We sell toys and hobby goods under our own brand and have them made under contract. Our range lacks a beginner's toy quadcopter with ring guards round its four propellers. It will use our present handset, charger and battery.

1. Volume is 100,000 a year. The cost aim is US$14 ex works, without handset, charger and battery.
2. Ready to fly, it must fit a carton space of 365 x 365 x 75 mm.
3. Flying mass, with battery: 190 g at most.
4. It takes our stock pack: 7.4 V, 500 mAh, 30 x 52 x 12 mm, 29 g, 12.5 A continuous, leads at one end with an XT30 plug. The owner changes it without tools.
5. Flying time is 0.11 hours per charge in mixed flying, with a fifth of the charge left.
6. On 7.4 V, full lift is at least 1.4 times the flying weight.
7. When it drifts into a wall, the blades must not touch the wall. A level knock of 30 N on a guard's rim must do no damage.
8. In a hard landing each landing point takes 15 N upward without damage.
9. A propeller held fast at full throttle must not damage its drive. All propellers stop within a second of losing the signal.
10. It obeys our 2.4 GHz handset out to 50 m.
11. It carries lights seen from every side, and the pilot can tell front from back by colour.
12. An owner can change a propeller or a motor with a small screwdriver and no soldering.
13. It is used indoors, and outdoors in calm, dry weather.

## Design

**What the battery allows**

Four fifths of 500 mAh at 7.4 V over 0.11 h is 27 W on average. That budget sets the rotors. My mass aim is 145 g, but the parts add up to about 168 g, so I size the lift for 168 g, or 1.65 N. Each rotor must then hold 0.41 N in hover.

**Large slow rotors, geared**

The cheapest drive is a brushed coreless motor with a small propeller straight on its shaft. At 65 mm diameter the ideal hover power is 2.9 W a rotor, against 1.4 W at 135 mm. With the same blade losses, the small propellers would need some 25 W at their shafts, nearly the whole budget before any motor loss. Brushless motors would turn a large propeller directly, but need four three-phase controllers, which the cost aim rules out.

I choose 135 mm propellers and a coreless 8.5 x 20 mm motor through one 6 : 1 spur stage. Gearing is essential: full throttle takes 8.5 mN·m at the rotor, and the motor stalls at 8.1 mN·m.

- Hover needs 5.4 mN·m at 5,300 rpm. The motor gives about 1 mN·m, times six, less the mesh loss.
- Full throttle needs 8.5 mN·m at 6,700 rpm. The motor gives 1.6 mN·m at about 40,000 rpm. Lift is then 0.65 N a rotor, 2.6 N in all.

The carton would admit rings for a propeller of about 153 mm. But a ring's sag under a given push grows with the cube of its size, some 40 % here, and the rings are already the weakest part.

**Gears that survive a held propeller**

Module 0.3 with 11 and 66 teeth puts the axes 11.58 mm apart, so the motor stands beside the rotor shaft. At stall the tooth force is 8.1 / 1.65 = 4.9 N. Over a 2 mm face, with a form factor of about 0.3, that is 27 MPa in the nylon pinion. The gear is acetal, which runs well on nylon.

The motor is what a stall would burn, since it draws 5.7 A. The board reads the total current through a shunt and stops all motors after 0.1 s of excess. The 10 A fuse alone would not notice one stalled motor.

The 2 mm steel shaft runs in two sintered bronze bushes. Lift pulls the gear's hub against a thin washer under the lower bush. A pressed collar above the upper bush sets 0.2 mm of end play.

**Arms that take the landing**

A foot pushed up with 15 N, 87 mm outboard of the hub's socket, bends the arm with 1.3 N·m. A solid 3 mm square carbon rod has a section modulus of 4.5 mm³, so it sees about 290 MPa, well within pultruded carbon, which bears over 1,000 MPa. A one-piece moulded cross would need solid arms over 6 mm square, which sink and shade the rotors, and its mould would need side slides at all four pods. Separate rods let one pod mould serve all four corners.

Each pod is one nylon moulding with the bush tube, motor cage, gear guard and leg. It is glued to its rod. At the hub, a slit socket grips the rod, and the screw that holds the battery tray also draws the socket shut. Inside the hub, a pair of 1.5 mm beams runs on from each arm to the opposite one.

**A guard that gives**

Four rings fixed to the pods would send every knock into arms and gears. One guard, joined by webs and screwed only to the hub, spares them. Its rings have a 146 mm opening, which leaves about 5 mm round the blade tips. The section is a sloping top with an outer skirt, 0.95 mm thick, in polypropylene because it bends without cracking. Two ribs cross under each web and carry its bending and twist. Four clipped bumpers face left and right and take the scuffs.

This section does not bear 30 N. I estimate that a ring folds down at about 10 N. Thicker rings would cost mass and lift, but rings and webs must bear three times as much, in a section still to be worked out and knocked. All additions to the craft may weigh 21 g together at most, since 2.6 N is 1.4 times the weight of 189 g.

**Battery, belly and dome**

The pack slides into a tray under the hub and is held by a sprung latch with a 3 mm barb. Below the latch a strap stops it after 3.5 mm of travel. The lowest point of the tray is 12.3 mm above the ground. The supply socket faces outward from a cradle under the hub, where two fingers can reach the plug. Pulling it is the only switch.

The flight board lies under the dome on silicone grommets, which keep knocks and gear noise from the gyro. The rotors' own vibration passes them and is left to the controller's filter. A 31 mm aerial, a quarter wave at 2.4 GHz, stands under the plastic dome. Twelve lamps ring the hub, just below the guard's collar. The front propellers are red and the rear ones black.

**Moulds for 100,000 a year**

At this volume every plastic piece is injection moulded: ABS for tray and dome, glass-filled nylon for the hub, polypropylene for guard, bumpers and propellers, nylon for pods, covers and pinions, acetal for the gears. This asks for thin walls, draft, and openings that face the mould's pull or a slide. The shaft is headed from wire and then ground. Motors, rods, bushes, washers, collars, connectors, grommets, lamp strip and screws are bought.

**Leads and assembly**

Each motor comes with 120 mm leads, to which a plug is fitted. They are laid behind a fence in the pod, run along the arm, and come up through a window in the hub. All motor sockets have one pin-out. The clockwise rotors use red plugs with crossed leads, and each plug goes into the socket nearest its arm, which has the same colour.

1. Build each drive aside: bushes, spindle, collar, motor, arm, cover.
2. Put foam pads and lamp strip on the hub, push the arms in, fit the board and plug in.
3. Screw on the tray, which clamps the arms.
4. Clip the bumpers on the guard, screw it down and snap on the dome. The guard's posts are unevenly spaced, so the bumpers come to the sides.
5. Fit the propellers, each with one cross screw, and then the battery.

To change a motor, the owner takes off the dome, the guard, the battery tray and one pod cover, unplugs the motor and lifts it out with its pinion. A worn main gear means a new drive, since its shaft is held by a pressed collar.

**Check against the brief**

1. Cost: not costed. A priced parts list must meet US$14 before release. Brushed motors, one pod for four corners and moulded parts serve it.
2. Size: met, about 328 x 325 x 65 mm over the bumpers, within 365 x 365 x 75 mm.
3. Mass: met by estimate only as modelled, about 168 g, though over my own aim of 145 g. The additions may bring it to 189 g, so it is open until they are weighed.
4. Battery: met, with a bay of 31 x 52.5 x 12.6 mm. The pack slides in and out by hand.
5. Flying time: to be tested. Hover should take about 2.6 A, or 19 W of the 27 W, and some 23 W at 189 g.
6. Lift: met by calculation only for 168 g, 2.6 / 1.65 = 1.6 on 7.4 V. At 6.6 V it falls to 1.3. With the stronger rings it is open, until the craft is weighed and its lift measured.
7. Wall: met for a gentle touch, with the tips about 15 mm inside the guard's outer edge at the closest place and about 13 mm above the skirt's top there, so clear up to about 45 degrees of tilt. The 30 N knock is missed. The blades also run about 9 mm above the rings' outboard edge, so these are bumpers and not finger guards. A child can reach into the blades, so the rings must rise by at least 11 mm outboard, to stand round the blades and still clear them under the knock. Above and below the blades stay open, and the box and manual must warn of it and name a least age. The hazard stays open until a toy-safety laboratory accepts it, or grilles are added.
8. Landing: the arms and the hub's beams meet it by calculation. The pods and the hub's slit sockets are to be worked out and tested. Under a steady load the beams with a 20 mm strip of floor see 15 x 103 / 29 = 53 MPa, above the yield of common ABS. The hub is therefore moulded in nylon with 30 % glass, which bears about 100 MPa when moist but weighs some 30 % more than ABS. In a real landing the pod's own inertia relieves the beams, by how much a drop test must show.
9. Held propeller: the teeth meet a steady stall, with 31 MPa on a full 8.4 V pack against about 40 MPa for moist nylon. The armature's blow in a sudden stop is still to be calculated. The press fits, the propeller's seat on its flat, the current cut-out and the stop on signal loss are to be tested. Nothing brakes the propellers, so their run-down must be calculated first.
10. Range: to be tested. The buyer must still give the handset's protocol.
11. Lights and colour: colour is met at rest, the lights only in part. Spinning blades blur, so colour must be tried in flight, and the front lamps coloured if it fails. The lamps show all round from a little above or below, but in an exactly level view the rings' skirts hide most of them. The raised rings must clear them: the skirts then end about 42 mm above the ground instead of 31 mm, and the lamps reach up to 38 mm.
12. Repairs: met for propeller and motor. With the raised rings, the guard comes off first for a propeller too.
13. Environment: not yet shown. The pods are open to the air, and a trial with grit and hair must show whether the gears need a cover below.

Two tight spots remain. The motor pocket must lie true to the bush seat within 0.13 mm, closer than moulding usually holds. And the blades pass only about 1 mm above the pod covers. Trial mouldings must prove the first, and a sum of tolerances and blade bending the second.

Not yet in the model that follows:

- Raised and stronger rings. The propellers then go on before the guard.
- The flight board's components, whose mass comes out of the 21 g.

The moulds are not released without them.

design.py (build123d, millimetres) builds the pieces and their assembly, and ends with product, the parts list, where each made piece names the folder of its shop programs. Its other words: bodies: what moves as one, the first standing still; joins: how the copies of a body hold; joints: a tree, each at 0 in the pose drawn; flexible: thin and springy; couples: gears, screws, belts and cables; cables: drawn only; order: each copy with the way it comes from, and how far; show: about six seconds of the product at work; yearly: how many are made in a year; spec: the ratings, loads, sizes and flows of such a product; drives: what moves each axis; balances: it walks, flies, swims or balances; tolerances: datums, sizes and fits that matter, by piece. Part 1 of 2:

FILE: design.py
"""Toy quadcopter with four ring guards: geared coreless drives on rod arms, round a lit hub."""
import functools
import math
from collections import namedtuple

from build123d import *


# ---- Layout. The legs stand on z = 0; a pod's frame has its rotor on the z axis and +x outboard.
ROTOR_SPAN, HEIGHT = 160, 65                        # between neighbouring rotors; to the top of the dome
ROTOR_R = ROTOR_SPAN / math.sqrt(2)
ARM_ANGLES = {"near": 225, "right": 315, "far": 45, "left": 135}
BLADE_ANGLES = {"near": 73, "right": 225, "far": 52, "left": 30}
QUARTERS = (0, 90, 180, 270)

# ---- Moulding
WALL, ROOT_R, LEAD_IN = 1.0, 0.4, 0.3
HUB_CORNER_R, TRAY_CORNER_R = 0.6, 0.7                          # inside corners of hub and tray: half a wall
DRAFT, PIN_DRAFT, RIB_DRAFT, SHUT_DRAFT = 1, 0.7, 0.55, 3.5     # walls; core pins; crush ribs; where steel shuts on steel

# ---- Thread-forming screws and their bosses
SCREW_D, SCREW_L, SCREW_HEAD_D, SCREW_HEAD_H = 1.7, 8, 3.2, 1.4
PILOT_D, PILOT_L, CLEAR_D, BOSS_D, WELL_BORE, WELL_D = 1.4, 7.7, 2.0, 3.8, 3.8, 5.6
FLANGE_D, FLANGE_SCREW_L = 5, 6
CROSS_D, CROSS_L, CROSS_HEAD_D, CROSS_HEAD_H, CROSS_PILOT_D = 1.2, 5, 2.3, 1.0, 0.95

# ---- Guard. A ring's frame lies in the upper edge of its opening, and droops outboard.
RING_Z, RING_DROOP = 50, 3.8
RING_IN, RING_OUT, RING_DEPTH, RING_WALL = 73, 83.2, 13, 0.95
CROWN_SLOPE, SKIRT_DRAFT, CREASE_R, LIP_DEPTH, NOTCH_R = 14, 5, 1.8, 2.6, 10.5
DOME_R, DOME_Z, DOME_EDGE, DOME_ROUND, DOME_WALL = 38.3, 55, 1.4, 1.2, 0.9
PLINTH_Z, COLLAR_R, COLLAR_Z = 48, 35.8, 41
BUMPER_ARC, BUMPER_IN, BUMPER_WALL = 49, 75.3, 1.3
RIB_COUNT, RIB_STEP, RIB_W, RIB_H = 5, 10, 1.2, 1.4
TONGUE_R, TONGUE_T, TONGUE_W, TONGUE_DEPTH = 78.8, 1.1, 7, 8
CLIP_AT, CLIP_W, CLIP_Z, CLIP_BARB = 15, 6, -11, 0.8
RELIEF, RELIEF_LAND, RELIEF_RIB_W = 0.4, 1.3, 0.8                                       # the bumper is hollowed from inside
DECK_WINDOW_R, DECK_WINDOW_D = 20, 24
COLLAR_WALL = 0.8
GUARD_POSTS, GUARD_POST_R, GUARD_POST_Z, SPIGOT = (0, 87, 180, 267), 30.5, 44, 0.8      # at the webs' roots; uneven, so the bumpers come to the sides
BRACE_ANGLE, BRACE_REACH, BRACE_W, BRACE_END_Z, BRACE_KNOT = 12.5, 47.2, 1.05, 41.5, (8, 1.9)       # two ribs cross under each web
BRACE_Z = GUARD_POST_Z - SPIGOT
HOOK_W, HOOK_Z, HOOK_TIP, LEDGE_TOP, BARB, SLIP, LATCH_PLAY = 6, 47.7, 2.6, 51.3, 0.65, 0.15, 0.2
BARB_Z, PRY_NOTCH = HOOK_Z - BARB - SLIP, (10, 0.8)                                     # the two barbs beside the pry notch hold on a slope of 45 degrees
LOCK_Z = HOOK_Z - LATCH_PLAY                                                            # the other two lock, and their tips have room to spring under the ledge
HOOKS = ((-45, BARB_Z), (45, BARB_Z), (135, LOCK_Z), (225, LOCK_Z))

# ---- Arm: solid square carbon rod
ARM_Z, ARM_W = 31, 3
ARM_TOP, ARM_BOTTOM = ARM_Z + ARM_W / 2, ARM_Z - ARM_W / 2
ARM_ROOT, SOCKET_DEPTH, SOCKET_WALL, BOND_LINE, VENT_D = 26, 10, 1.2, 0.05, 1.2
ARM_EDGE_R = 0.4                                                                        # as pultruded

# ---- Gear stage, 6 : 1
MODULE, PINION_TEETH, GEAR_TEETH, SHIFT, BACKLASH, CENTRE_PLAY = 0.3, 11, 66, 0.3, 0.04, 0.03
CENTRES = MODULE * (PINION_TEETH + GEAR_TEETH) / 2 + CENTRE_PLAY
RATIO = GEAR_TEETH / PINION_TEETH
PINION_Z, PINION_L, PINION_GRIP, PINION_COLLAR = 19.2, 3.4, 0.09, (2.8, 1)
GEAR_Z, GEAR_FACE, GEAR_RIM_R, GEAR_HUB_D, GEAR_HUB_Z = 19.8, 2, 8.3, 4.4, 17.5
GEAR_HOLES, GEAR_HOLE_R, GEAR_HOLE_D = 6, 5.3, 3.4

# ---- Motor, 8520 coreless, ordered with a knurl on the end of its shaft
MOTOR_D, MOTOR_L, MOTOR_CAP, MOTOR_SHAFT_D, MOTOR_SHAFT_L = 8.5, 20, 2.2, 1, 5
MOTOR_KNURL_D, MOTOR_KNURL_L = 1.06, 4

# ---- Pod
GUARD_R, GUARD_Z, DECK_Z, DECK_TOP = 12.3, 18.5, 23, 24
LEG_WALL, LEG_EDGE, LEG_KNEE, LEG_STRUT = 1.7, 1.5, 13, 2.8
LEG_WINDOW_X, LEG_WINDOW_Z, LEG_WINDOW_R = 5.1, (4, 18.5), 2
TUBE_R, TUBE_FOOT_R, TUBE_TOP, CAGE_R, CAGE_TOP = 3.1, 3.45, 41.8, 5.45, 41
SLOT_Z, TUBE_SLOT, CAGE_SLOT, SLOT_R, GAP_Z, WEB_W = (28, 38.5), 1.6, 3, 0.5, (30.5, 38), 2.2
SPOKE_W, SPOKE_RISE = 1.7, (0.8, 3.8)               # above the deck, at the rim and at the tube
NUB_X, NUB_Z = -23.5, 22.5
TUBE_BORE, CAGE_HOLE, CAGE_PLAY, CAGE_GRIP = 3.2, 5, 0.3, 0.26
CAGE_RIBS, CAGE_RIB_D, CAGE_RIB_H = (0, 55, 125, 180, 235, 305), 1.1, 13
TAIL_ROOT, TAIL_END, TAIL_W, TAIL_RIB_Z, TAIL_RIB_Y = -17.5, -39.5, 8.2, 26, 1.95
TAIL_FLARE, CHEEK_TOP, LEAD_WAY_H = -35, 37, 1.1
NUB_Y, FENCE_X, FENCE_Y = -0.9, (-27, -20.5), (1.1, 1.9)                                # the cover's screw and the leads lie on opposite sides of a fence
TAIL_Z, SOCKET_TOP = ARM_BOTTOM - SOCKET_WALL, ARM_TOP + SOCKET_WALL
SOCKET_W, SOCKET_END = ARM_W + 2 * SOCKET_WALL, TAIL_END + SOCKET_DEPTH
MOTOR_TOP, TIP_TOP = DECK_TOP + MOTOR_L, SOCKET_TOP + LEAD_WAY_H

# ---- Pod cover
BOX_W, BOX_TIP_W, BOX_Z, BOX_TOP, BOX_TIP_Z, BOX_FRONT = 10.8, 8.4, 26, 39.5, (29, 36.5), -16.1
HOOD_W, HOOD_FOOT, HOOD_BACK, HOOD_FRONT, HOOD_TOP, HOOD_FALL, COVER_ROUND = 8.6, -26, -22.5, -12.8, 48, 0.6, 0.5
COVER_WALL, HOOD_LIP = 0.7, MOTOR_TOP + 0.4

# ---- Rotor shaft and its bearings
SHAFT_D, SHAFT_PLAY, SHAFT_TOP, SHAFT_HEAD_D, SHAFT_HEAD_H = 2, 0.03, 52, 3.2, 0.9
KNURL_D, KNURL_L, KNURL_GRIP = 2.1, 4.4, 0.1
BUSH_D, BUSH_L, BUSH_PROUD, BUSH_GRIP = 4, 3, 0.2, 0.1
WASHER_BORE, WASHER_D, WASHER_T, END_PLAY = 2.2, 5, 0.3, 0.2
GEAR_HUB_TOP = DECK_Z - BUSH_PROUD - END_PLAY - WASHER_T
BUSH_TOP = TUBE_TOP + BUSH_PROUD
KEEPER_BORE, KEEPER_D, KEEPER_L = 1.95, 3.4, 1.8    # a collar, pressed on against a feeler of END_PLAY, so no other size sets the play
FLAT_Y, FLAT_L = 0.7, 4.5                           # the flat clocks and drives the propeller, which stops on the shaft's end
CROSS_Z, CROSS_SEAT, CROSS_HOLE = 50, 2.4, 1.3      # near the shaft's end, where little bending is left

# ---- Propeller. Stations: radius, leading edge, trailing edge, height on the blade's axis, pitch angle, thickness
PROP_D, PROP_HUB_D, PROP_TOP, PROP_EYE = 135, 5.6, 56.4, 1.3
PROP_EDGE = 0.7                                     # the edges are as thick as the least wall that fills
PROP_Z = BUSH_TOP + 0.5
BLADE = [(0, 8, -8, 55.2, 0, 1.5), (6, 7.5, -11.5, 54.9, 13, 1.4), (12, 7.5, -14, 54.4, 20, 1.35), (24, 7.5, -13, 54.4, 21, 1.25), (48, 7, -9, 54.4, 17, 1.1), (72, 6, -6, 54.4, 13, 0.9)]
BLADE_PLAN = [(0, 5.5), (11, 6.5), (PROP_D / 2, 5), (PROP_D / 2, -5), (11, -13)]
BLADE_CAMBER, BLADE_STEP, TIP_R = 0.035, 6, 3.5

# ---- Hub and lamp strip
HUB_R, HUB_TOP, BAND_DRAFT = 38, 41.5, 0.6
HUB_Z, FLOOR_TOP = ARM_TOP, ARM_TOP + WALL
STRIP_W, STRIP_T, STRIP_Z, STRIP_GAP_AT, STRIP_GAP = 8, 0.3, 32.7, 117, 8
LAMP_STEP, LAMP_SIZE = 22.5, (1.4, 2.8, 3.5)
JOINT_ANGLES = [STRIP_GAP_AT + a for a in QUARTERS[1:]]
LAMP_ANGLES = [STRIP_GAP_AT + a + k * LAMP_STEP for a in QUARTERS for k in (1, 2, 3)]

# ---- Inside the hub
PLUG_WAY, PLUG_WAY_AT, LAMP_NOTCH_W, LAMP_NOTCH_Z = 7.5, (30.7, 7.5), 5.2, 39.2
ARM_PLAY, JAW_T, CLAMP_SLIT, SLIT_START, CLAMP_AT, CLAMP_BOSS_TOP = 0.05, 1.5, 1, 30, (34.2, -4.4), 35.5
JAW_Z, CLAMP_MOUTH = ARM_BOTTOM - JAW_T, HUB_R - 0.2
BEAM_W, BEAM_Y, BEAM_TOP, BEAM_KNEE, GUSSET_W, GUSSET_TOP = 1.5, 2.3, 38.9, 22, 1.2, 40.5
PEG_D, PEG_PLACES = 1.9, [(-19.5, 8), (19.5, -6)]
BOARD_W, BOARD_T, BOARD_Z, BOARD_HOLES, BOARD_HOLE_D, BOARD_TURN = 42, 0.8, 39.5, 33, 4.5, 45
BOARD_KEY, BOARD_KEY_D, BOARD_POST_D = (12.3, 10.8), 2.6, 5.3
PAD_BORE, PAD_D, PAD_T, PAD_SQUEEZE = 3.3, 6, 1.5, 0.2          # grommets keep gear noise and knocks from the gyro; their flanges are drawn at their free thickness
BOARD_POST_R, BOARD_TOP = BOARD_HOLES / math.sqrt(2), BOARD_Z + BOARD_T
BOARD_POST_Z, SPIGOT_TOP = BOARD_Z - PAD_T + PAD_SQUEEZE, BOARD_TOP + PAD_T - PAD_SQUEEZE

# ---- Battery and its tray. A foam strip near each end, drawn at its free height, takes up the scatter and swelling of the pack.
PACK_W, PACK_L, PACK_H, PACK_PLAY, PACK_EDGE_R, PACK_END_R = 30, 52, 12, 0.5, 2, 0.8
FOAM, FOAM_YS, FOAM_SQUEEZE = (14, 8, 3), (-20, 18), 1.1
PACK_Z = HUB_Z - FOAM[2] + FOAM_SQUEEZE - PACK_H
RAIL_X, RAIL_Z = 9, PACK_Z + PACK_H + 0.6
TRAY_WALL, TRAY_FLOOR, TRAY_DRAFT = 1.1, 1.4, 0.6
TRAY_Z, TRAY_IN, TRAY_FRONT, TRAY_REAR = PACK_Z - TRAY_FLOOR, PACK_W / 2 + PACK_PLAY, PACK_L / 2 + PACK_PLAY, -PACK_L / 2
EARS = [[(16, 15.5), (28.5, 18.2), (30, 19.7), (30, 22.5), (28.5, 24), (16, 25.5)], [(16, -18), (24, -24.5), (24, -28.7), (22.5, -30.2), (18.5, -30.2), (16, -25.5)]]
EAR_T, TAB = 1.8, (7, 6)
EAR_Z, THUMB_W, THUMB_DEPTH = JAW_Z - EAR_T, 18, 14
LATCH_W, LATCH_L, LATCH_SLIT, LATCH_BARB, LATCH_RAMP, LATCH_NOSE = 18, 20, 1.5, 3, 5.5, 9
LATCH_TRAVEL, STOP_Y = 3.5, (-25.5, -20)

# ---- Plugs and leads: JST PH for the motors, JST ZH for the lamps, XT30 and JST XH on the battery. The housings' sizes are to be checked against samples
Series = namedtuple("Series", "pitch body plug pin pin_hole floor offset")
PH = Series(pitch=2, body=(5.9, 4.5, 6), plug=(4.7, 3.3, 6.8), pin=0.5, pin_hole=0.75, floor=1.2, offset=0.55)
ZH = Series(pitch=1.5, body=(4.5, 3.5, 4.5), plug=(3.5, 2.5, 4.8), pin=0.45, pin_hole=0.73, floor=1, offset=0.45)
SOCKET_R, LAMP_SOCKET_AT = 17, 9
SUPPLY_PADS, SUPPLY_HOLE = [(18.6, -10.3), (18.6, -5.7)], 1.15
AERIAL_AT, AERIAL_HOLE, AERIAL_D, AERIAL_RISE, AERIAL_RUN = (-7.5, -17.5), 0.8, 0.6, 11, 20
XT_FACE, XT_KEY, XT_PITCH, XT_WALL, XT_DEPTH, XT_BODY_L, XT_SOCKET_L, XT_PLUG_L = (5.2, 10.2), 1.6, 5, 0.6, 6, 10, 13.7, 12.4
XT_CUP_D, XT_GRIP, XT_GRIP_AT = 2, (2, 0.5), 7.5    # solder cups; the grip groove across each broad face
XT_MINUS, XT_PLUS = 0, 1                            # XT30 poles, counted from below: minus lies in the chamfered end, plus in the square one
XT_AT = (34.5, 8, 27.1)                             # the middle of the supply socket's mouth, which faces +x
XT_TOP, XT_BOTTOM = XT_AT[2] + XT_FACE[1] / 2, XT_AT[2] - XT_FACE[1] / 2
CRADLE_PLAY, CRADLE_SCREW, SUPPLY_WAY = 0.1, (30, 12.6), (16.2, 22, 4.2, 10.8)
BALANCE_PLUG, BALANCE_PITCH, BALANCE_AT, BALANCE_TURN = (9.8, 4.1, 7.5), 2.5, (-6, -39, 6), 60
THIN_LEAD, THICK_LEAD, PLUG_GRIP = 0.8, 1.4, 0.03

UP = (Align.CENTER, Align.CENTER, Align.MIN)
DOWN = (Align.CENTER, Align.CENTER, Align.MAX)
RING = Rot(0, 0, 45) * Pos(ROTOR_R, 0, RING_Z) * Rot(0, RING_DROOP, 0)
MOTOR_AT = Pos(-CENTRES, 0, 0)


# ================================================================ features that many pieces share
def tan(degrees):
    return math.tan(math.radians(degrees))


def polar(r, degrees):
    return r * math.cos(math.radians(degrees)), r * math.sin(math.radians(degrees))


def oblong(x0, x1, y0, y1):
    return [(x0, y0), (x1, y0), (x1, y1), (x0, y1)]


def sketch(points, plane, rounds=()):
    """A polygon on the plane. rounds: (corner, radius) of each corner that is rounded."""
    with BuildSketch(plane) as drawn:
        Polygon(*points, align=None)
        for corner, radius in rounds:
            fillet(drawn.vertices().sort_by_distance(points[corner])[0], radius)
    return drawn.sketch


def turned(points, rounds=()):
    """A revolve about z, from (r, z) points."""
    with BuildPart() as feature:
        revolve(sketch(points, Plane.XZ, rounds), Axis.Z)
    return feature.part


def across(points, width):
    """A side view of (x, z) points, extruded evenly to both sides of y = 0."""
    with BuildPart() as feature:
        extrude(sketch(points, Plane.XZ.offset(width / 2)), width, dir=(0, 1, 0))
    return feature.part


def drafted(points, z0, z1, draft=DRAFT):
    """A plan at z0, extruded to z1 with its sides leaning in by the draft; a negative draft leans them out."""
    plan = sketch(points, Plane.XY.offset(z0)).face()
    if draft < 0:
        plan = Pos(0, 0, z1 - z0) * Face(plan.outer_wire().offset_2d(abs(z1 - z0) * tan(-draft), Kind.INTERSECTION))
        z0, z1 = z1, z0
    with BuildPart() as feature:
        extrude(plan if plan.normal_at().Z * (z1 - z0) > 0 else -plan, abs(z1 - z0), taper=abs(draft))
    return feature.part


def slab(x0, x1, y0, y1, z0, z1):
    return drafted(oblong(x0, x1, y0, y1), z0, z1, 0)


def post(d, z0, z1, draft=DRAFT):
    """A round of diameter d at z0 that narrows by its draft toward z1."""
    return turned([(0, z0), (d / 2, z0), (d / 2 - abs(z1 - z0) * tan(draft), z1), (0, z1)])


def boss(d, z0, z1):
    """A post that stands on the face z0 with a fillet, and is d across at its end z1."""
    foot, under = d / 2 + abs(z1 - z0) * tan(DRAFT), z0 - math.copysign(0.2, z1 - z0)
    return turned([(0, under), (foot + ROOT_R, under), (foot + ROOT_R, z0), (foot, z0), (d / 2, z1), (0, z1)], [(3, ROOT_R)])


def pilot(z0, z1):
    """A screw's pilot hole from the face z0, with a lead-in."""
    r, step = PILOT_D / 2, math.copysign(LEAD_IN, z1 - z0)
    return turned([(0, z0), (r + LEAD_IN / 2, z0), (r, z0 + step), (r - abs(z1 - z0) * tan(PIN_DRAFT), z1), (0, z1)])


def peg(z0, z1):
    """A locating peg with a bevelled end at z1."""
    r, step = PEG_D / 2, math.copysign(2 * LEAD_IN, z1 - z0)
    return turned([(0, z0), (r + abs(z1 - z0) * tan(PIN_DRAFT), z0), (r, z1 - step), (r - LEAD_IN, z1), (0, z1)])


def at_level(edge, z):
    return all(abs((edge @ t).Z - z) < 1e-4 for t in (0, 0.5, 1))


def inside_corners(part):
    """The edges at which two faces meet in a sharp inside corner."""
    normals = {}
    for face in part.faces():
        for edge in face.edges():
            normals.setdefault(edge, []).append(face.normal_at(edge @ 0.5))
    sharp = [(edge, n[0] - n[1]) for edge, n in normals.items() if len(n) == 2 and n[0].get_angle(n[1]) > 30]
    return [edge for edge, aside in sharp if part.is_inside(edge @ 0.5 + aside * 0.02)]


# ================================================================ guard, dome and bumpers
def crown_z(r, inset=0):
    """Height of a ring's sloping top at radius r, in the ring's frame."""
    return -(r - RING_IN) * tan(CROWN_SLOPE) - inset / math.cos(math.radians(CROWN_SLOPE))


def skirt_r(z, inset=0):
    return RING_OUT - inset - (z + RING_DEPTH) * tan(SKIRT_DRAFT)


@functools.cache
def ring_body(inset=0.0):
    """One ring with its webs, filled, in the ring's frame. With an inset: the room under its skin, open below."""
    foot = -RING_DEPTH - 2 * bool(inset)
    r, reach = skirt_r(foot, inset), RING_OUT + NOTCH_R
    bearing = 135 - math.degrees(math.acos(ROTOR_SPAN / 2 / reach))     # toward the notch between two rings
    centre = Vector(*polar(reach, bearing))
    notch = [centre + Vector(*polar(reach - r, a)) for a in (bearing + 180, 235, 200)]
    beyond = [notch[-1] + Vector(*polar(12, 110)), Vector(-ROTOR_R - 20, 20)]
    flip = lambda p: Vector(p.X, -p.Y)
    inner, outer = RING_IN - 4, ROTOR_R - 10
    with BuildPart() as body:
        with BuildSketch(Plane.XY.offset(foot)):
            with BuildLine():
                ThreePointArc(flip(notch[0]), (r, 0), notch[0])
                ThreePointArc(*notch)
                ThreePointArc(*map(flip, notch))
                Polyline(notch[-1], *beyond, *map(flip, beyond[::-1]), flip(notch[-1]))
            make_face()
        extrude(amount=4 - foot, taper=SKIRT_DRAFT)
        with BuildSketch(Plane.XZ):                 # the crown
            Polygon((0, crown_z(inner, inset)), (inner, crown_z(inner, inset)), (outer, crown_z(outer, inset)), (ROTOR_SPAN, crown_z(outer, inset)), (ROTOR_SPAN, 10), (0, 10), align=None)
        revolve(axis=Axis.Z, mode=Mode.SUBTRACT)
        crease = [e for e in body.edges() if min(v.Z for v in e.vertices()) > -8 and abs(math.hypot((e @ 0.5).X, (e @ 0.5).Y) - RING_OUT - 2) < 6 and (e @ 0.5).X > -RING_IN / 2]
        fillet(crease, CREASE_R - inset)
    return body.part


def opening(inset=0.0, foot=-30):
    """The cone inside a ring's lip, in the ring's frame; with an inset, the back of the lip."""
    lip_r = lambda z: RING_IN + inset + z * tan(SKIRT_DRAFT)
    return turned([(0, foot), (lip_r(foot), foot), (lip_r(5), 5), (0, 5)])


QUADRANT = slab(0, 2 * ROTOR_SPAN, 0, 2 * ROTOR_SPAN, -HEIGHT, 2 * HEIGHT)
GUARD_SCREWS = [polar(GUARD_POST_R, a) for a in GUARD_POSTS]
BUMPER_SEAT = RING * Rot(0, 0, -45)
CLIP_Y = polar(RING_OUT - 0.5, CLIP_AT)[1]


def clip_notches():
    """Two notches in the foot of the skirt, behind the bumper, which take its barbs."""
    half = CLIP_W / 2 + 1
    notch = drafted(oblong(RING_OUT - 3, RING_OUT + 1.5, -half, half), -RING_DEPTH - 1, CLIP_Z + LATCH_PLAY, 8)
    return [notch.rotate(Axis.Z, side * CLIP_AT) for side in (-1, 1)]


def web_braces():
    """Two ribs from the collar to the skirts, which cross under the neck of the web on +x: they take its bending and its twist."""
    neck, low, (long, wide) = ROTOR_SPAN / 2, BRACE_END_Z - 1, BRACE_KNOT
    rib = drafted(oblong(-BRACE_REACH, BRACE_REACH, -BRACE_W / 2, BRACE_W / 2), DOME_Z, low, RIB_DRAFT)
    with BuildPart() as braces:
        with Locations((neck, 0)):
            add([*(rib.rotate(Axis.Z, side * BRACE_ANGLE) for side in (-1, 1)), drafted(oblong(-long / 2, long / 2, -wide / 2, wide / 2), DOME_Z, low, RIB_DRAFT)])
        add(across([(0, BRACE_Z), (neck, BRACE_Z), (neck + BRACE_REACH, BRACE_END_Z), (neck + BRACE_REACH, HEIGHT), (0, HEIGHT)], neck), mode=Mode.INTERSECT)
    return braces.part


def well_gussets():
    """Two gussets lead from each screw well to the roots of its web's ribs."""
    for quarter, well in zip(QUARTERS, GUARD_SCREWS):
        for side in (-1, 1):
            span = (Vector(ROTOR_SPAN / 2, 0) - Vector(*polar(BRACE_REACH, side * BRACE_ANGLE))).rotate(Axis.Z, quarter) - Vector(well)
            gusset = drafted(oblong(0, span.length, -BRACE_W / 2, BRACE_W / 2), DOME_Z - RING_WALL / 2, BRACE_Z, RIB_DRAFT)
            yield Pos(well) * Rot(0, 0, math.degrees(math.atan2(span.Y, span.X))) * gusset


@functools.cache
def make_guard():
    under, half = DOME_Z - RING_WALL, HOOK_W / 2
    braces = [web_braces().rotate(Axis.Z, a) for a in QUARTERS[:2]]
    with BuildPart() as guard:
        # one ring and its webs: a sloping top, an outer skirt and a short inner lip; a quarter of the dome's plinth. The ribs stay as it is hollowed
        add([RING * ring_body(), post(2 * DOME_R + 0.2, PLINTH_Z, DOME_Z)])
        add(RING * (ring_body(RING_WALL) - opening(RING_WALL + 0.1, -LIP_DEPTH)) - braces, mode=Mode.SUBTRACT)
        add(post(2 * (DOME_R - WALL - 0.3), under, COLLAR_Z, -DRAFT) - braces, mode=Mode.SUBTRACT)
        add(RING * opening(), mode=Mode.SUBTRACT)
        with Locations(BUMPER_SEAT * Pos(TONGUE_R + TONGUE_T / 2, 0, crown_z(TONGUE_R))):
            Box(TONGUE_T + 2 * SLIP, TONGUE_W + 2 * SLIP, 4 * WALL, mode=Mode.SUBTRACT)     # slot for the bumper's tongue
        add([BUMPER_SEAT * notch for notch in clip_notches()], mode=Mode.SUBTRACT)
        add(QUADRANT, mode=Mode.INTERSECT)
        mirror(about=Plane.YZ)
        mirror(about=Plane.XZ)
        # collar that hides the board
        add(post(2 * COLLAR_R, under, COLLAR_Z, 0.6) - post(2 * (COLLAR_R - COLLAR_WALL) - 0.4, under, COLLAR_Z, -0.6))
        add(list(well_gussets()))
        # windows in the deck
        with PolarLocations(DECK_WINDOW_R, 4, 45):
            add(post(DECK_WINDOW_D, DOME_Z, under), mode=Mode.SUBTRACT)
        # screw wells, each with a recess that pilots on a post of the hub
        with Locations(*GUARD_SCREWS):
            add(post(WELL_D + 0.4, under, GUARD_POST_Z - SPIGOT))
            add(post(WELL_BORE + 0.3, DOME_Z, GUARD_POST_Z + WALL), mode=Mode.SUBTRACT)
            add(post(BOSS_D + 0.4, GUARD_POST_Z - SPIGOT, GUARD_POST_Z, 10), mode=Mode.SUBTRACT)
            add(post(CLEAR_D, GUARD_POST_Z + WALL, GUARD_POST_Z, 0), mode=Mode.SUBTRACT)
        # ledges and notches for the dome's hooks
        with PolarLocations(0, 4):
            add(drafted(oblong(DOME_R - 0.5, DOME_R + 1.5, -half - 1.4, half + 1.4), LEDGE_TOP, HOOK_Z))
            notch = oblong(COLLAR_R + 0.5, DOME_R + 0.2, -half - SLIP, half + SLIP)
            add([drafted(notch, LEDGE_TOP, z, -PIN_DRAFT) for z in (HOOK_Z - 1, DOME_Z + 1)], mode=Mode.SUBTRACT)
    return guard.part


def dome_body(inset=0.0):
    """A cap of a sphere on a low rim."""
    r, top, rise = DOME_R - inset, HEIGHT - inset, HEIGHT - DOME_Z - DOME_EDGE
    sphere = (DOME_R ** 2 + rise ** 2) / (2 * rise) - inset
    on_cap = lambda x: (x, top - sphere + math.sqrt(sphere ** 2 - x ** 2))
    with BuildPart() as body:
        with BuildSketch(Plane.XZ) as section:
            with BuildLine():
                ThreePointArc(on_cap(0), on_cap(r / 2), on_cap(r - 0.05))
                Polyline(on_cap(r - 0.05), (r, DOME_Z), (0, DOME_Z), on_cap(0))
            make_face()
            fillet(section.vertices().sort_by(Axis.X)[-2], max(DOME_ROUND - inset, ROOT_R))
        revolve(axis=Axis.Z)
    return body.part


def hook_wedge():
    """The room of one hook across its width, which narrows downward."""
    half, tip = HOOK_W / 2, HOOK_Z - HOOK_TIP
    end = half - (DOME_Z - tip) * tan(SHUT_DRAFT)
    with BuildPart() as wedge:
        extrude(sketch([(-half, DOME_Z), (-end, tip), (end, tip), (half, DOME_Z)], Plane.YZ.offset(COLLAR_R)), 30, dir=(1, 0, 0))
    return wedge.part


def pry_notch():
    """A notch in the dome's rim, between two hooks, for a fingernail."""
    return drafted(oblong(DOME_R - 3, DOME_R + 2, -PRY_NOTCH[0] / 2, PRY_NOTCH[0] / 2), DOME_Z, DOME_Z + PRY_NOTCH[1], 30)


def dome_hook(barb_z):
    """One snap hook, on +x. Its barb's face falls from the ledge's height to its tip at barb_z."""
    back, tip, barb = DOME_R - DOME_WALL, HOOK_Z - HOOK_TIP, DOME_R + 0.25 + BARB
    with BuildPart() as hook:
        add(turned([(back, DOME_Z), (DOME_R, DOME_Z), (DOME_R + 0.1, DOME_Z - 0.5), (DOME_R + 0.18, HOOK_Z), (barb, barb_z), (barb, barb_z - 0.3), (DOME_R - 0.05, tip), (back + 0.1, tip)]),
            rotation=(0, 0, 45))
        add(hook_wedge(), mode=Mode.INTERSECT)
    return hook.part


@functools.cache
def make_dome():
    with BuildPart() as dome:
        add(dome_body())
        add([dome_body(DOME_WALL), pry_notch()], mode=Mode.SUBTRACT)
        add([dome_hook(z).rotate(Axis.Z, a) for a, z in HOOKS])
    return dome.part


def ring_sector(inset, start, arc):
    """A length of the ring, filled from radius start outward, with its faces moved in by the inset."""
    crease_z = crown_z(skirt_r(crown_z(RING_OUT - 1, inset), inset), inset)
    section = [(start, crown_z(start, inset)), (skirt_r(crease_z, inset), crease_z), (skirt_r(-RING_DEPTH, inset), -RING_DEPTH), (start - 1, -RING_DEPTH)]
    with BuildPart() as sector:
        revolve(sketch(section, Plane.XZ, [(1, CREASE_R - inset / 5)]).rotate(Axis.Z, -arc / 2), Axis.Z, arc)
    return sector.part


def bumper_wedge(land=0.0):
    """The room between the bumper's two ends, which lean, less a land at each."""
    half = BUMPER_ARC / 2 - math.degrees(land / RING_OUT)
    return drafted([(0, 0), polar(2 * RING_OUT, -half), polar(2 * RING_OUT, half)], -RING_DEPTH - 1, 3, SHUT_DRAFT)


@functools.cache
def bumper_relief():
    """The hollow in the bumper's inner face. Its rim, a rib in the middle and a land at each barb are left, and pass a knock on to the ring."""
    with BuildPart() as relief:
        add(ring_sector(-RELIEF, BUMPER_IN + RELIEF_LAND, BUMPER_ARC + 4))
        add(bumper_wedge(RELIEF_LAND), mode=Mode.INTERSECT)
        for y, half in ((0, RELIEF_RIB_W / 2), *((side * CLIP_Y, CLIP_W / 2 + 1) for side in (-1, 1))):
            add(drafted(oblong(0, RING_OUT + 2, y - half, y + half), 0, -RING_DEPTH - 1, RIB_DRAFT), mode=Mode.SUBTRACT)
    return relief.part


@functools.cache
def make_bumper():
    start, end, top = BUMPER_IN + 0.3, RING_OUT - 0.6, -BUMPER_WALL - RIB_H
    rib = [(start, crown_z(start, -WALL / 2)), (start + 0.3, crown_z(start, top)), (end - 0.5, crown_z(end - 0.5, top)), (end, crown_z(end, top + RIB_H / 2)), (end, crown_z(end, -0.1))]
    barb = [(skirt_r(CLIP_Z) + 0.5, CLIP_Z), (skirt_r(CLIP_Z) - CLIP_BARB, CLIP_Z), (skirt_r(CLIP_Z) - CLIP_BARB, CLIP_Z - 0.4), (RING_OUT + 0.1, -RING_DEPTH), (RING_OUT + 0.5, -RING_DEPTH)]
    with BuildPart() as bumper:
        add(ring_sector(-BUMPER_WALL, BUMPER_IN, BUMPER_ARC + 4))
        add(bumper_wedge(), mode=Mode.INTERSECT)
        with PolarLocations(0, RIB_COUNT, -RIB_STEP * (RIB_COUNT - 1) / 2, RIB_STEP * RIB_COUNT):
            add(across(rib, RIB_W))
        add(ring_sector(0, BUMPER_IN - 2, BUMPER_ARC + 8), mode=Mode.SUBTRACT)
        add(bumper_relief(), mode=Mode.SUBTRACT)
        # tongue that sets it in the ring's slot
        add(drafted(oblong(TONGUE_R, TONGUE_R + TONGUE_T, -TONGUE_W / 2, TONGUE_W / 2), crown_z(TONGUE_R) + RELIEF + 0.2, -TONGUE_DEPTH, PIN_DRAFT))
        # two barbs that clip into the notches of the skirt
        with PolarLocations(0, 2, -CLIP_AT, 4 * CLIP_AT):
            add(across(barb, CLIP_W))
    return bumper.part


# ================================================================ hub, tray and arms
TRAY_SCREWS = [tuple(Vector(CLAMP_AT).rotate(Axis.Z, a))[:2] for a in ARM_ANGLES.values()]       # each also clamps one arm


def band_r(z):
    return HUB_R + (z - HUB_Z) * tan(BAND_DRAFT)


def on_board(x, y, z=BOARD_Z):
    return Vector(x, y, z).rotate(Axis.Z, BOARD_TURN)


def hub_room(inset=0.0):
    floor = HUB_Z + inset
    return turned([(0, floor), (band_r(floor) - inset, floor), (band_r(HUB_TOP) - inset, HUB_TOP), (0, HUB_TOP)])


def lamp_notch():
    return drafted(oblong(HUB_R - 3, HUB_R + 2, -LAMP_NOTCH_W / 2, LAMP_NOTCH_W / 2), HUB_TOP, LAMP_NOTCH_Z, SHUT_DRAFT).rotate(Axis.Z, STRIP_GAP_AT)


def hub_rib(top, width):
    """A rib on the hub's floor, along x, under a line of (x, z) points."""
    (x0, _), (x1, _) = top[0], top[-1]
    return drafted(oblong(x0 - 1, x1 + 1, -width / 2, width / 2), FLOOR_TOP - 0.5, HUB_TOP, RIB_DRAFT) & across([(x0, HUB_Z), *top, (x1, HUB_Z)], 2 * width)


def clamp_room():
    """An arm's square bore with its lead-in, and the slit that frees the lower jaw."""
    side, mouth = ARM_W + ARM_PLAY, Plane.YZ.offset(CLAMP_MOUTH)
    with BuildPart() as room:
        add(slab(ARM_ROOT, HUB_R + 1, -side / 2, side / 2, HUB_Z - side, HUB_Z))
        fillet(room.edges().filter_by(Axis.X), ARM_EDGE_R)
        add(slab(SLIT_START, HUB_R + 1, CLAMP_AT[1] - BOSS_D, 0, HUB_Z - side, HUB_Z - side + CLAMP_SLIT))
        with BuildSketch(mouth):
            with Locations((0, HUB_Z - side / 2)):
                RectangleRounded(side + 2 * LEAD_IN, side + 2 * LEAD_IN, ARM_EDGE_R + LEAD_IN)
        extrude(amount=-LEAD_IN, taper=45)
        add(slab(0, 2 * HUB_R, -HUB_R, HUB_R, HUB_Z, HUB_TOP), mode=Mode.SUBTRACT)
    return room.part


def cradle_body():
    """The cradle of the supply socket under the hub's floor, filled. Its ends lean, since the mould shuts on them."""
    (x, y, _), half, low = XT_AT, XT_FACE[0] / 2 + WALL + 0.5, XT_BOTTOM - WALL
    lean = (HUB_Z - low) * tan(SHUT_DRAFT)
    ends = across([(x - XT_BODY_L, HUB_Z), (x - XT_BODY_L + lean, low), (x - lean, low), (x, HUB_Z)], 2 * HUB_R)
    return drafted(oblong(x - XT_SOCKET_L, x + 1, y - half, y + half), HUB_Z, low, PIN_DRAFT) & ends


def cradle_room():
    """The socket's seat, open at the top, with a rib in each of its grip grooves."""
    (x, y, _), half, rib = XT_AT, XT_FACE[0] / 2 + CRADLE_PLAY, XT_GRIP[0] / 2 - CRADLE_PLAY
    with BuildPart() as room:
        add(drafted(oblong(x - XT_SOCKET_L, x + CRADLE_PLAY, y - half, y + half), XT_BOTTOM, FLOOR_TOP, -RIB_DRAFT))
        fillet(room.edges().filter_by(Axis.X).group_by(Axis.Z)[0], HUB_CORNER_R)
        with Locations((x - XT_GRIP_AT, y)), GridLocations(0, 2 * half, 1, 2):
            add(drafted(oblong(-rib, rib, -XT_GRIP[1], XT_GRIP[1]), XT_BOTTOM, XT_TOP - 2 * LEAD_IN, RIB_DRAFT), mode=Mode.SUBTRACT)
    return room.part


def battery_rail():
    """A low rib under the floor, along x, with rounded roots and a ramp at each end."""
    half, foot = WALL / 2, WALL / 2 + HUB_CORNER_R + 0.1
    section = [(-half, RAIL_Z), (half, RAIL_Z), (half, HUB_Z), (foot, HUB_Z), (foot, HUB_Z + half), (-foot, HUB_Z + half), (-foot, HUB_Z), (-half, HUB_Z)]
    with BuildPart() as rail:
        extrude(sketch(section, Plane.YZ, [(2, HUB_CORNER_R), (7, HUB_CORNER_R)]), HUB_R, both=True)
        add(across([(TRAY_REAR - 3, HUB_Z), (TRAY_REAR, RAIL_Z), (TRAY_FRONT - 3, RAIL_Z), (TRAY_FRONT, HUB_Z)], 4 * foot), mode=Mode.INTERSECT)
    return rail.part


@functools.cache
def make_hub():
    band, (x, y), lug = HUB_R - 0.7, CLAMP_AT, BOSS_D / 2 + LEAD_IN
    clamp = [(ARM_ROOT - WALL, SOCKET_W / 2), (ARM_ROOT - WALL, -SOCKET_W / 2), (x - lug, -SOCKET_W / 2), (x - lug, y - lug), (x + lug, y - lug), (CLAMP_MOUTH, y), (CLAMP_MOUTH, SOCKET_W / 2)]
    beam = hub_rib([(-band, GUSSET_TOP), (-ARM_ROOT, GUSSET_TOP), (-BEAM_KNEE, BEAM_TOP), (BEAM_KNEE, BEAM_TOP), (ARM_ROOT, GUSSET_TOP), (band, GUSSET_TOP)], BEAM_W)
    with BuildPart() as hub:
        add(hub_room())
        add(hub_room(WALL), mode=Mode.SUBTRACT)
        # four beams carry the bending of each arm across to the opposite one
        with PolarLocations(BEAM_Y, 4, 45):
            add(beam, rotation=(0, 0, 90))
        # posts of the guard, tied to the band; a peg keys the board's forward direction
        with Locations(*[Rot(0, 0, a) for a in GUARD_POSTS]):
            add(hub_rib([(GUARD_POST_R, GUSSET_TOP), (band, GUSSET_TOP)], GUSSET_W))
        with Locations(*GUARD_SCREWS):
            add(post(BOSS_D, GUARD_POST_Z, FLOOR_TOP, -DRAFT))
        with Locations(on_board(*BOARD_KEY, 0)):
            add(peg(FLOOR_TOP, BOARD_TOP + 2 * LEAD_IN))
        # floor, band, beams, gussets and posts meet in rounded corners
        fillet([edge for edge in inside_corners(hub.part) if (edge @ 0.5).Z < BEAM_TOP], HUB_CORNER_R)
        # under the floor, with rounded roots: a block for each arm, the supply socket's cradle, and two pegs that let the tray on one way only
        with PolarLocations(0, 4, 45):
            add(drafted(clamp, HUB_Z, JAW_Z, PIN_DRAFT))
        with Locations(*PEG_PLACES):
            add(peg(HUB_Z, EAR_Z - 2 * LEAD_IN))
        add([cradle_body(), Pos(CRADLE_SCREW) * post(FLANGE_D + 2.6, HUB_Z, XT_TOP - WALL)])
        fillet([edge for edge in inside_corners(hub.part) if at_level(edge, HUB_Z) and math.hypot((edge @ 0.5).X, (edge @ 0.5).Y) < HUB_R - WALL], HUB_CORNER_R)
        # a closed, slit socket in each block, which one screw draws shut; beside it the window that the motor's plug passes
        with PolarLocations(0, 4, 45):
            add(Pos(x, y) * post(BOSS_D + 0.3, HUB_Z, CLAMP_BOSS_TOP))
            add(clamp_room(), mode=Mode.SUBTRACT)
        with Locations(*TRAY_SCREWS):
            add([post(CLEAR_D, JAW_Z, ARM_BOTTOM, 0), post(PILOT_D, CLAMP_BOSS_TOP, ARM_BOTTOM, RIB_DRAFT)], mode=Mode.SUBTRACT)
        with BuildSketch(Plane.XY.offset(HUB_Z)):
            with PolarLocations(0, 4, 45), Locations(PLUG_WAY_AT):
                RectangleRounded(PLUG_WAY, PLUG_WAY, 1)
        extrude(amount=WALL, mode=Mode.SUBTRACT)
        # two rails keep the battery down behind its latch
        with GridLocations(2 * RAIL_X, 0, 2, 1):
            add(battery_rail(), rotation=(0, 0, 90))
        # posts of the board, whose screws seat on the spigots and so set the grommets' squeeze
        with PolarLocations(BOARD_POST_R, 4):
            add([boss(BOARD_POST_D, FLOOR_TOP, BOARD_POST_Z), post(PAD_BORE, BOARD_POST_Z, SPIGOT_TOP, RIB_DRAFT)])
            add(pilot(SPIGOT_TOP, FLOOR_TOP), mode=Mode.SUBTRACT)
        # the guard's posts are cored from below
        with Locations(*GUARD_SCREWS):
            add([pilot(GUARD_POST_Z, GUARD_POST_Z - PILOT_L), post(BOSS_D - 1.6, HUB_Z, GUARD_POST_Z - PILOT_L - WALL)], mode=Mode.SUBTRACT)
        # the supply socket's seat, the sunk boss of the screw that keeps it in, and its leads' window; the lamp lead's notch
        with Locations(CRADLE_SCREW):
            add(post(BOSS_D + 0.1, HUB_Z, XT_TOP - PILOT_L))
            add([post(FLANGE_D + 0.6, FLOOR_TOP, XT_TOP), pilot(XT_TOP, XT_TOP - PILOT_L + WALL)], mode=Mode.SUBTRACT)
        add([cradle_room(), slab(*SUPPLY_WAY, HUB_Z, FLOOR_TOP), lamp_notch()], mode=Mode.SUBTRACT)
    return hub.part


def trough(block, radius):
    """The block with its edges rounded, but for those of its top and its rear."""
    with BuildPart() as rounded:
        add(block)
        fillet([edge for edge in rounded.edges() if not at_level(edge, JAW_Z) and (edge @ 0.5).Y > TRAY_REAR], radius)
    return rounded.part


def tray_bay():
    """The battery's bay, open to the rear."""
    return trough(drafted(oblong(-TRAY_IN, TRAY_IN, TRAY_REAR - 6, TRAY_FRONT), PACK_Z, JAW_Z, -TRAY_DRAFT), TRAY_CORNER_R)


def tray_body():
    """The tray's outside, filled. Its rear face leans, since the mould shuts on it."""
    out, lean = TRAY_IN + TRAY_WALL + 0.1, (JAW_Z - TRAY_Z) * tan(SHUT_DRAFT)
    with BuildPart() as body:
        add(trough(drafted(oblong(-out, out, TRAY_REAR - 2, TRAY_FRONT + TRAY_WALL + 0.1), JAW_Z, TRAY_Z, TRAY_DRAFT), TRAY_CORNER_R + TRAY_WALL))
        add(across([(TRAY_REAR - 3, TRAY_Z), (TRAY_REAR, TRAY_Z), (TRAY_REAR - lean, JAW_Z), (TRAY_REAR - 3, JAW_Z)], 2 * PACK_W), rotation=(0, 0, 90), mode=Mode.SUBTRACT)
    return body.part


def thumb_gap():
    """The opening in the tray's front wall, through which a thumb pushes the battery out."""
    return drafted(oblong(-THUMB_W / 2, THUMB_W / 2, TRAY_FRONT - 1, TRAY_FRONT + 3), PACK_Z, JAW_Z, -SHUT_DRAFT)


def latch_slits():
    with BuildPart() as slits:
        with BuildSketch(Plane.XY.offset(TRAY_Z)):
            with Locations((0, TRAY_REAR)), GridLocations(LATCH_W + LATCH_SLIT, 0, 2, 1):
                SlotOverall(2 * LATCH_L, LATCH_SLIT, rotation=90)
        extrude(amount=TRAY_FLOOR)
    return slits.part


def latch_room(rear=STOP_Y[0] - 1):
    """The room that the latch bends into, between the tray's floor and the stop."""
    half, slope = LATCH_W / 2 + LATCH_SLIT + 0.3, (STOP_Y[1] - rear) * tan(DRAFT)
    with BuildPart() as room:
        for y, more in ((STOP_Y[1], 0), (rear, slope)):
            with BuildSketch(Plane.XZ.offset(-y)) as section:
                Polygon(*oblong(-half - more, half + more, TRAY_Z - LATCH_TRAVEL - more, TRAY_Z), align=None)
                fillet(section.vertices().group_by(Axis.Y)[0], TRAY_CORNER_R + more)
        loft(ruled=True)
    return room.part


@functools.cache
def make_tray():
    barb, back, stop = PACK_Z + LATCH_BARB, TRAY_REAR - SLIP - WALL, LATCH_W / 2 + LATCH_SLIT + TRAY_FLOOR + 0.3
    stop_z = TRAY_Z - LATCH_TRAVEL - TRAY_FLOOR
    with BuildPart() as tray:
        add(tray_body())
        # four ears under the hub's arm sockets, and two tabs for the hub's pegs
        with PolarLocations(0, 2):
            add([drafted(ear, JAW_Z, EAR_Z) for ear in EARS])
        with Locations(*PEG_PLACES):
            add(slab(-TAB[0] / 2, TAB[0] / 2, -TAB[1] / 2, TAB[1] / 2, JAW_Z - TRAY_WALL, JAW_Z))
            add(post(PEG_D + 0.4, EAR_Z, JAW_Z, 0), mode=Mode.SUBTRACT)
        # the roots of ears and tabs are rounded
        fillet([edge for edge in inside_corners(tray.part) if edge.length > EAR_T + 1], TRAY_CORNER_R)
        with Locations(*TRAY_SCREWS):
            add(post(CLEAR_D + 0.1, EAR_Z, JAW_Z, PIN_DRAFT), mode=Mode.SUBTRACT)
        add([tray_bay(), thumb_gap(), latch_slits()], mode=Mode.SUBTRACT)
        # the thumb's notch in the floor
        with BuildSketch(Plane.XY.offset(TRAY_Z)):
            with Locations((0, TRAY_FRONT)):
                RectangleRounded(THUMB_W, 2 * THUMB_DEPTH, 6)
        extrude(amount=TRAY_FLOOR, mode=Mode.SUBTRACT)
        # the latch's nose, which a finger presses down; its barb; and four ramps that the battery rides over
        add(slab(-LATCH_W / 2, LATCH_W / 2, TRAY_REAR - LATCH_NOSE, TRAY_REAR + 1, TRAY_Z, PACK_Z))
        add(drafted(oblong(-LATCH_W / 2, LATCH_W / 2, back - 0.2, TRAY_REAR - 0.1), PACK_Z, barb))
        fillet(tray.edges().sort_by_distance((0, TRAY_REAR, PACK_Z))[0], TRAY_CORNER_R)
        with GridLocations(LATCH_W / 4, 0, 4, 1):
            add(across([(back - LATCH_RAMP, PACK_Z), (back, PACK_Z), (back, barb)], WALL), rotation=(0, 0, 90))
        # a strap under the latch stops it before it is overstrained
        add(drafted(oblong(-stop, stop, *STOP_Y), TRAY_Z, stop_z) - latch_room())
        fillet([edge for edge in tray.edges().filter_by(Axis.Y) if at_level(edge, stop_z)], TRAY_CORNER_R + TRAY_FLOOR)
        fillet([tray.edges().sort_by_distance((side * stop, sum(STOP_Y) / 2, TRAY_Z))[0] for side in (-1, 1)], TRAY_CORNER_R)
    return tray.part


def make_arm():
    with BuildPart() as arm:
        with BuildSketch(Plane.YZ):
            RectangleRounded(ARM_W, ARM_W, ARM_EDGE_R)
        extrude(amount=ROTOR_R + SOCKET_END - ARM_ROOT)
    return arm.part


# ================================================================ pod and drive
# The pod's lower edge, from outboard to inboard: foot, leg, gear guard, motor cage, tail
PLATE_END = TAIL_ROOT - 0.8
POD_EDGE = [(30, 0), (LEG_EDGE + 0.9, 0), (LEG_EDGE, LEG_KNEE), (-4, GUARD_Z), (-10, DECK_Z), (TAIL_ROOT, DECK_Z), (PLATE_END, TAIL_Z), (-60, TAIL_Z)]
SLIDE_REACH = 20


def gear_room(top=DECK_Z):
    return post(2 * (GUARD_R - LEG_WALL + (DECK_TOP + 1) * tan(DRAFT)), -1, top)


def pod_side_cuts(side):
    """The openings on one side: the slots of tube and cage, and one window of the leg."""
    with BuildPart() as cuts:
        with BuildSketch(Plane.XZ):
            for x, width in ((0, TUBE_SLOT), (-CENTRES, CAGE_SLOT)):
                with Locations((x, sum(SLOT_Z) / 2)):
                    RectangleRounded(width, SLOT_Z[1] - SLOT_Z[0], SLOT_R)
        extrude(amount=SLIDE_REACH, dir=(0, side, 0))
        with BuildSketch(Plane.XZ.offset(-side * LEG_STRUT / 2)):
            with Locations((LEG_WINDOW_X, LEG_WINDOW_Z[0])):
                RectangleRounded(GUARD_R, LEG_WINDOW_Z[1] - LEG_WINDOW_Z[0], LEG_WINDOW_R, align=(Align.MIN, Align.MIN))
        extrude(amount=SLIDE_REACH - LEG_STRUT / 2, dir=(0, side, 0))
    return cuts.part


def pod_bores():
    """The lower bush's seat; the upper one with the passage between them; the motor's pocket, which grips on six ribs."""
    seat, deep, r, rib_top = (BUSH_D - BUSH_GRIP) / 2, BUSH_L - BUSH_PROUD, (MOTOR_D + CAGE_PLAY) / 2, DECK_TOP + CAGE_RIB_H
    lower = turned([(0, DECK_Z), (seat + LEAD_IN, DECK_Z), (seat, DECK_Z + LEAD_IN), (seat, DECK_Z + deep), (0, DECK_Z + deep)])
    upper = turned([(0, DECK_Z + deep), (TUBE_BORE / 2 - 0.25, DECK_Z + deep), (TUBE_BORE / 2, TUBE_TOP - deep), (seat, TUBE_TOP - deep), (seat, TUBE_TOP - LEAD_IN),
                    (seat + LEAD_IN, TUBE_TOP), (0, TUBE_TOP)])
    with BuildPart() as pocket:
        add([post(2 * r, DECK_TOP, CAGE_TOP, -0.8), post(CAGE_HOLE, DECK_Z, DECK_TOP, 0)])
        with Locations(*[polar((MOTOR_D - CAGE_GRIP + CAGE_RIB_D) / 2, a) for a in CAGE_RIBS]):
            add(turned([(0, DECK_TOP), (CAGE_RIB_D / 2, DECK_TOP), (CAGE_RIB_D / 2 - CAGE_RIB_H * tan(RIB_DRAFT), rib_top), (0.05, rib_top + 3), (0, rib_top + 3)]), mode=Mode.SUBTRACT)
    return lower, upper, MOTOR_AT * pocket.part


def arm_socket():
    """The arm's square seat, with room for the glue, a lead-in, and a vent at its end."""
    side = ARM_W + 2 * BOND_LINE + 2 * SOCKET_DEPTH * tan(RIB_DRAFT)
    mouth = Plane.YZ.offset(TAIL_END).shift_origin((TAIL_END, 0, ARM_Z))
    with BuildPart() as socket:
        with BuildSketch(mouth):
            Rectangle(side, side)
        extrude(amount=SOCKET_DEPTH, taper=RIB_DRAFT)
        with BuildSketch(mouth):
            Rectangle(side + LEAD_IN, side + LEAD_IN)
        extrude(amount=LEAD_IN, taper=45)
        with BuildSketch(mouth.offset(SOCKET_DEPTH)):
            Circle(VENT_D / 2)
        extrude(amount=SOCKET_WALL)
    return socket.part

def pod_tail():
    """A channel from the arm's socket to the motor's cage. Its cheeks carry the leg's load; the motor's leads are laid in between them from above."""
    tip, wide, end, wall = SOCKET_W / 2, TAIL_W / 2, -CENTRES - 2, SOCKET_END + SOCKET_WALL
    both = lambda half: [*[(x, -y) for x, y in half], *half[::-1]]
    with BuildPart() as tail:
        add(drafted(both([(TAIL_END, tip), (TAIL_FLARE, tip), (SOCKET_END, wide), (end, wide)]), TAIL_Z, CHEEK_TOP, RIB_DRAFT))
        add(across([(TAIL_END - 1, TIP_TOP), (TAIL_FLARE, TIP_TOP), (SOCKET_END, CHEEK_TOP), (TAIL_END - 1, CHEEK_TOP)], 2 * TAIL_W), mode=Mode.SUBTRACT)
        add(drafted(oblong(wall, end + 1, WALL + 0.1 - wide, wide - WALL - 0.1), ARM_BOTTOM, CHEEK_TOP, -RIB_DRAFT), mode=Mode.SUBTRACT)
        add(drafted(both([(TAIL_END - 1, tip - WALL - 0.1), (TAIL_FLARE, tip - WALL - 0.1), (SOCKET_END, wide - WALL - 0.1), (wall + 1, wide - WALL - 0.1)]), SOCKET_TOP, CHEEK_TOP, -RIB_DRAFT), mode=Mode.SUBTRACT)
        add(drafted(oblong(*FENCE_X, *FENCE_Y), ARM_BOTTOM, CHEEK_TOP, RIB_DRAFT))
        with GridLocations(0, 2 * TAIL_RIB_Y, 1, 2):
            add(across([(TAIL_END + 1, TAIL_Z), (SOCKET_END, TAIL_RIB_Z), (TAIL_ROOT + 0.3, TAIL_RIB_Z), (TAIL_ROOT + 0.3, TAIL_Z)], WALL))
    return tail.part


@functools.cache
def make_pod():
    web_end, wide = -CENTRES + CAGE_R - 0.5, TAIL_W / 2 + (TAIL_Z - DECK_Z) * tan(RIB_DRAFT)
    tube = turned([(0, DECK_Z), (TUBE_FOOT_R, DECK_Z), (TUBE_R, TUBE_TOP), (0, TUBE_TOP)])
    cage = MOTOR_AT * post(2 * CAGE_R, CAGE_TOP, DECK_Z, -DRAFT)
    spoke = [(TUBE_R - 0.6, DECK_Z), (GUARD_R - 0.5, DECK_Z), (GUARD_R - 0.5, DECK_TOP), (GUARD_R - 1.5, DECK_TOP + SPOKE_RISE[0]), (TUBE_R - 0.6, DECK_TOP + SPOKE_RISE[1])]
    with BuildPart() as pod:
        # gear guard and leg in one shell, and the root of the tail, cut to the lower edge
        add(post(2 * GUARD_R, DECK_TOP, 0, -DRAFT))
        add(gear_room(DECK_TOP), mode=Mode.SUBTRACT)
        add(drafted(oblong(PLATE_END - 1, -CENTRES - 2, -wide, wide), DECK_Z, TAIL_Z, RIB_DRAFT))
        add(across([*POD_EDGE, (-60, -5), (30, -5)], 2 * SLIDE_REACH), mode=Mode.SUBTRACT)
        # shaft tube, motor cage, the web between them with its gap, and three spokes
        add([tube, cage, drafted(oblong(web_end, -TUBE_R + 0.6, -WEB_W / 2, WEB_W / 2), DECK_Z, CAGE_TOP)])
        add(slab(web_end - 1, 0, -WEB_W, WEB_W, *GAP_Z) - tube - cage, mode=Mode.SUBTRACT)
        with PolarLocations(0, 3, -90, 270):
            add(across(spoke, SPOKE_W) & drafted(oblong(0, SLIDE_REACH, -SPOKE_W / 2, SPOKE_W / 2), DECK_Z, CAGE_TOP))
        add(pod_tail())
        # well of the cover's screw, whose end stands out under the cover
        with Locations((NUB_X, NUB_Y)):
            add(post(WELL_D, TAIL_Z, NUB_Z))
            add([post(WELL_BORE, NUB_Z, TAIL_Z), post(CLEAR_D, TAIL_Z, ARM_BOTTOM, 0)], mode=Mode.SUBTRACT)
        add([*pod_bores(), arm_socket(), pod_side_cuts(1), pod_side_cuts(-1)], mode=Mode.SUBTRACT)
    return pod.part


# The cover's open edge: from its tip along the bottom, up the front, and over the motor, which the hood's lips keep in
COVER_EDGE = [(TAIL_END - 20, BOX_TIP_Z[0]), (TAIL_END, BOX_TIP_Z[0]), (SOCKET_END + 1.5, BOX_Z), (BOX_FRONT - 0.9, BOX_Z), (BOX_FRONT, CAGE_TOP + 0.3),
              (BOX_FRONT + 1.3, HOOD_LIP), (HOOD_FRONT, HOOD_LIP), (HOOD_FRONT - 0.4, HOOD_TOP + 2)]


def cover_body(inset=0.0):
    """Box and hood, filled, and running on past the open edge."""
    a, b, h, far, tip = BOX_W / 2 - inset, BOX_TIP_W / 2 - inset, HOOD_W / 2 - inset, HOOD_FRONT + 3, TAIL_END - 0.1 + inset
    plan = [(tip, -b), (SOCKET_END, -a), (far, -a), (far, a), (SOCKET_END, a), (tip, b)]
    roof = [(TAIL_END - 1, 0), (far, 0), (far, BOX_TOP - inset), (SOCKET_END - 1.5, BOX_TOP - inset), (TAIL_END - 1, BOX_TIP_Z[1] - inset)]
    hood = [(HOOD_FOOT + inset - 0.7, BOX_TOP - 2), (far, BOX_TOP - 2), (far, HOOD_TOP - HOOD_FALL - inset), (HOOD_BACK + 0.7 * inset, HOOD_TOP - inset)]
    with BuildPart() as body:
        add(drafted(plan, BOX_Z - 1, BOX_TOP + 1, PIN_DRAFT) & across(roof, 2 * BOX_W))
        add(drafted(oblong(HOOD_FOOT - 2, far, -h, h), BOX_TOP - 2, HOOD_TOP + 1) & across(hood, 2 * BOX_W))
        if not inset:
            shoulders = [e for e in body.edges() if (p := e @ 0.5).Z > BOX_TIP_Z[1] and p.X < far - 1 and abs((e % 0.5).Y) < 0.5 and abs(p.Y) > (h - 1 if p.Z > BOX_TOP + 1 else h + 0.1)]
            fillet(shoulders, COVER_ROUND)
    return body.part


def cover_mouth():
    """The opening in the cover's tip, which sits on the cheeks over the arm's socket; the leads pass under it."""
    half = SOCKET_W / 2 + 0.1
    return drafted(oblong(TAIL_END - 1, TAIL_END + 2, -half, half), TIP_TOP, BOX_TIP_Z[0] - 1, -SHUT_DRAFT)


@functools.cache
def make_pod_cover():
    with BuildPart() as cover:
        add(cover_body())
        add([cover_body(COVER_WALL), cover_mouth()], mode=Mode.SUBTRACT)
        add(across([*COVER_EDGE, (0, HOOD_TOP + 2), (0, 0), (COVER_EDGE[0][0], 0)], 2 * BOX_W), mode=Mode.SUBTRACT)
        # screw boss, tied to the hood's side
        tie = drafted(oblong(-BOSS_D / 2, WALL / 2, -HOOD_W / 2, 0), HOOD_TOP, BOX_TOP - COVER_WALL, PIN_DRAFT)
        add(Pos(NUB_X, NUB_Y) * (post(BOSS_D, HOOD_TOP, ARM_BOTTOM, PIN_DRAFT) + tie) & cover_body(COVER_WALL / 2))
        with Locations((NUB_X, NUB_Y)):
            add(pilot(ARM_BOTTOM, ARM_BOTTOM + PILOT_L), mode=Mode.SUBTRACT)
    return cover.part


def gear_sketch(teeth, shift, z):
    """Teeth of 20 degrees, the first on +x."""  # each flank is one arc through three points of the involute
    pitch, pressure, step = MODULE * teeth / 2, math.radians(20), 360 / teeth
    base, tip, root = pitch * math.cos(pressure), pitch + MODULE * (1 + shift), pitch - MODULE * (1.25 - shift)
    involute = lambda r: math.tan(math.acos(base / r)) - math.acos(base / r)
    thick = MODULE * (math.pi / 2 + 2 * shift * math.tan(pressure)) - BACKLASH
    half = lambda r: math.degrees(thick / (2 * pitch) + involute(pitch) - involute(max(r, base)))
    start = max(root, base)
    with BuildSketch(Plane.XY.offset(z)) as wheel:
        with BuildLine():
            for at in (k * step for k in range(teeth)):
                for side in (-1, 1):
                    ThreePointArc(*(polar(r, at + side * half(r)) for r in (start, (start + tip) / 2, tip)))
                    if root < base:
                        Line(polar(root, at + side * half(root)), polar(base, at + side * half(base)))
                ThreePointArc(*(polar(tip, at + side * half(tip)) for side in (-1, 0, 1)))
                ThreePointArc(*(polar(root, at + a) for a in (half(root), step / 2, step - half(root))))
        make_face()
    return wheel.sketch
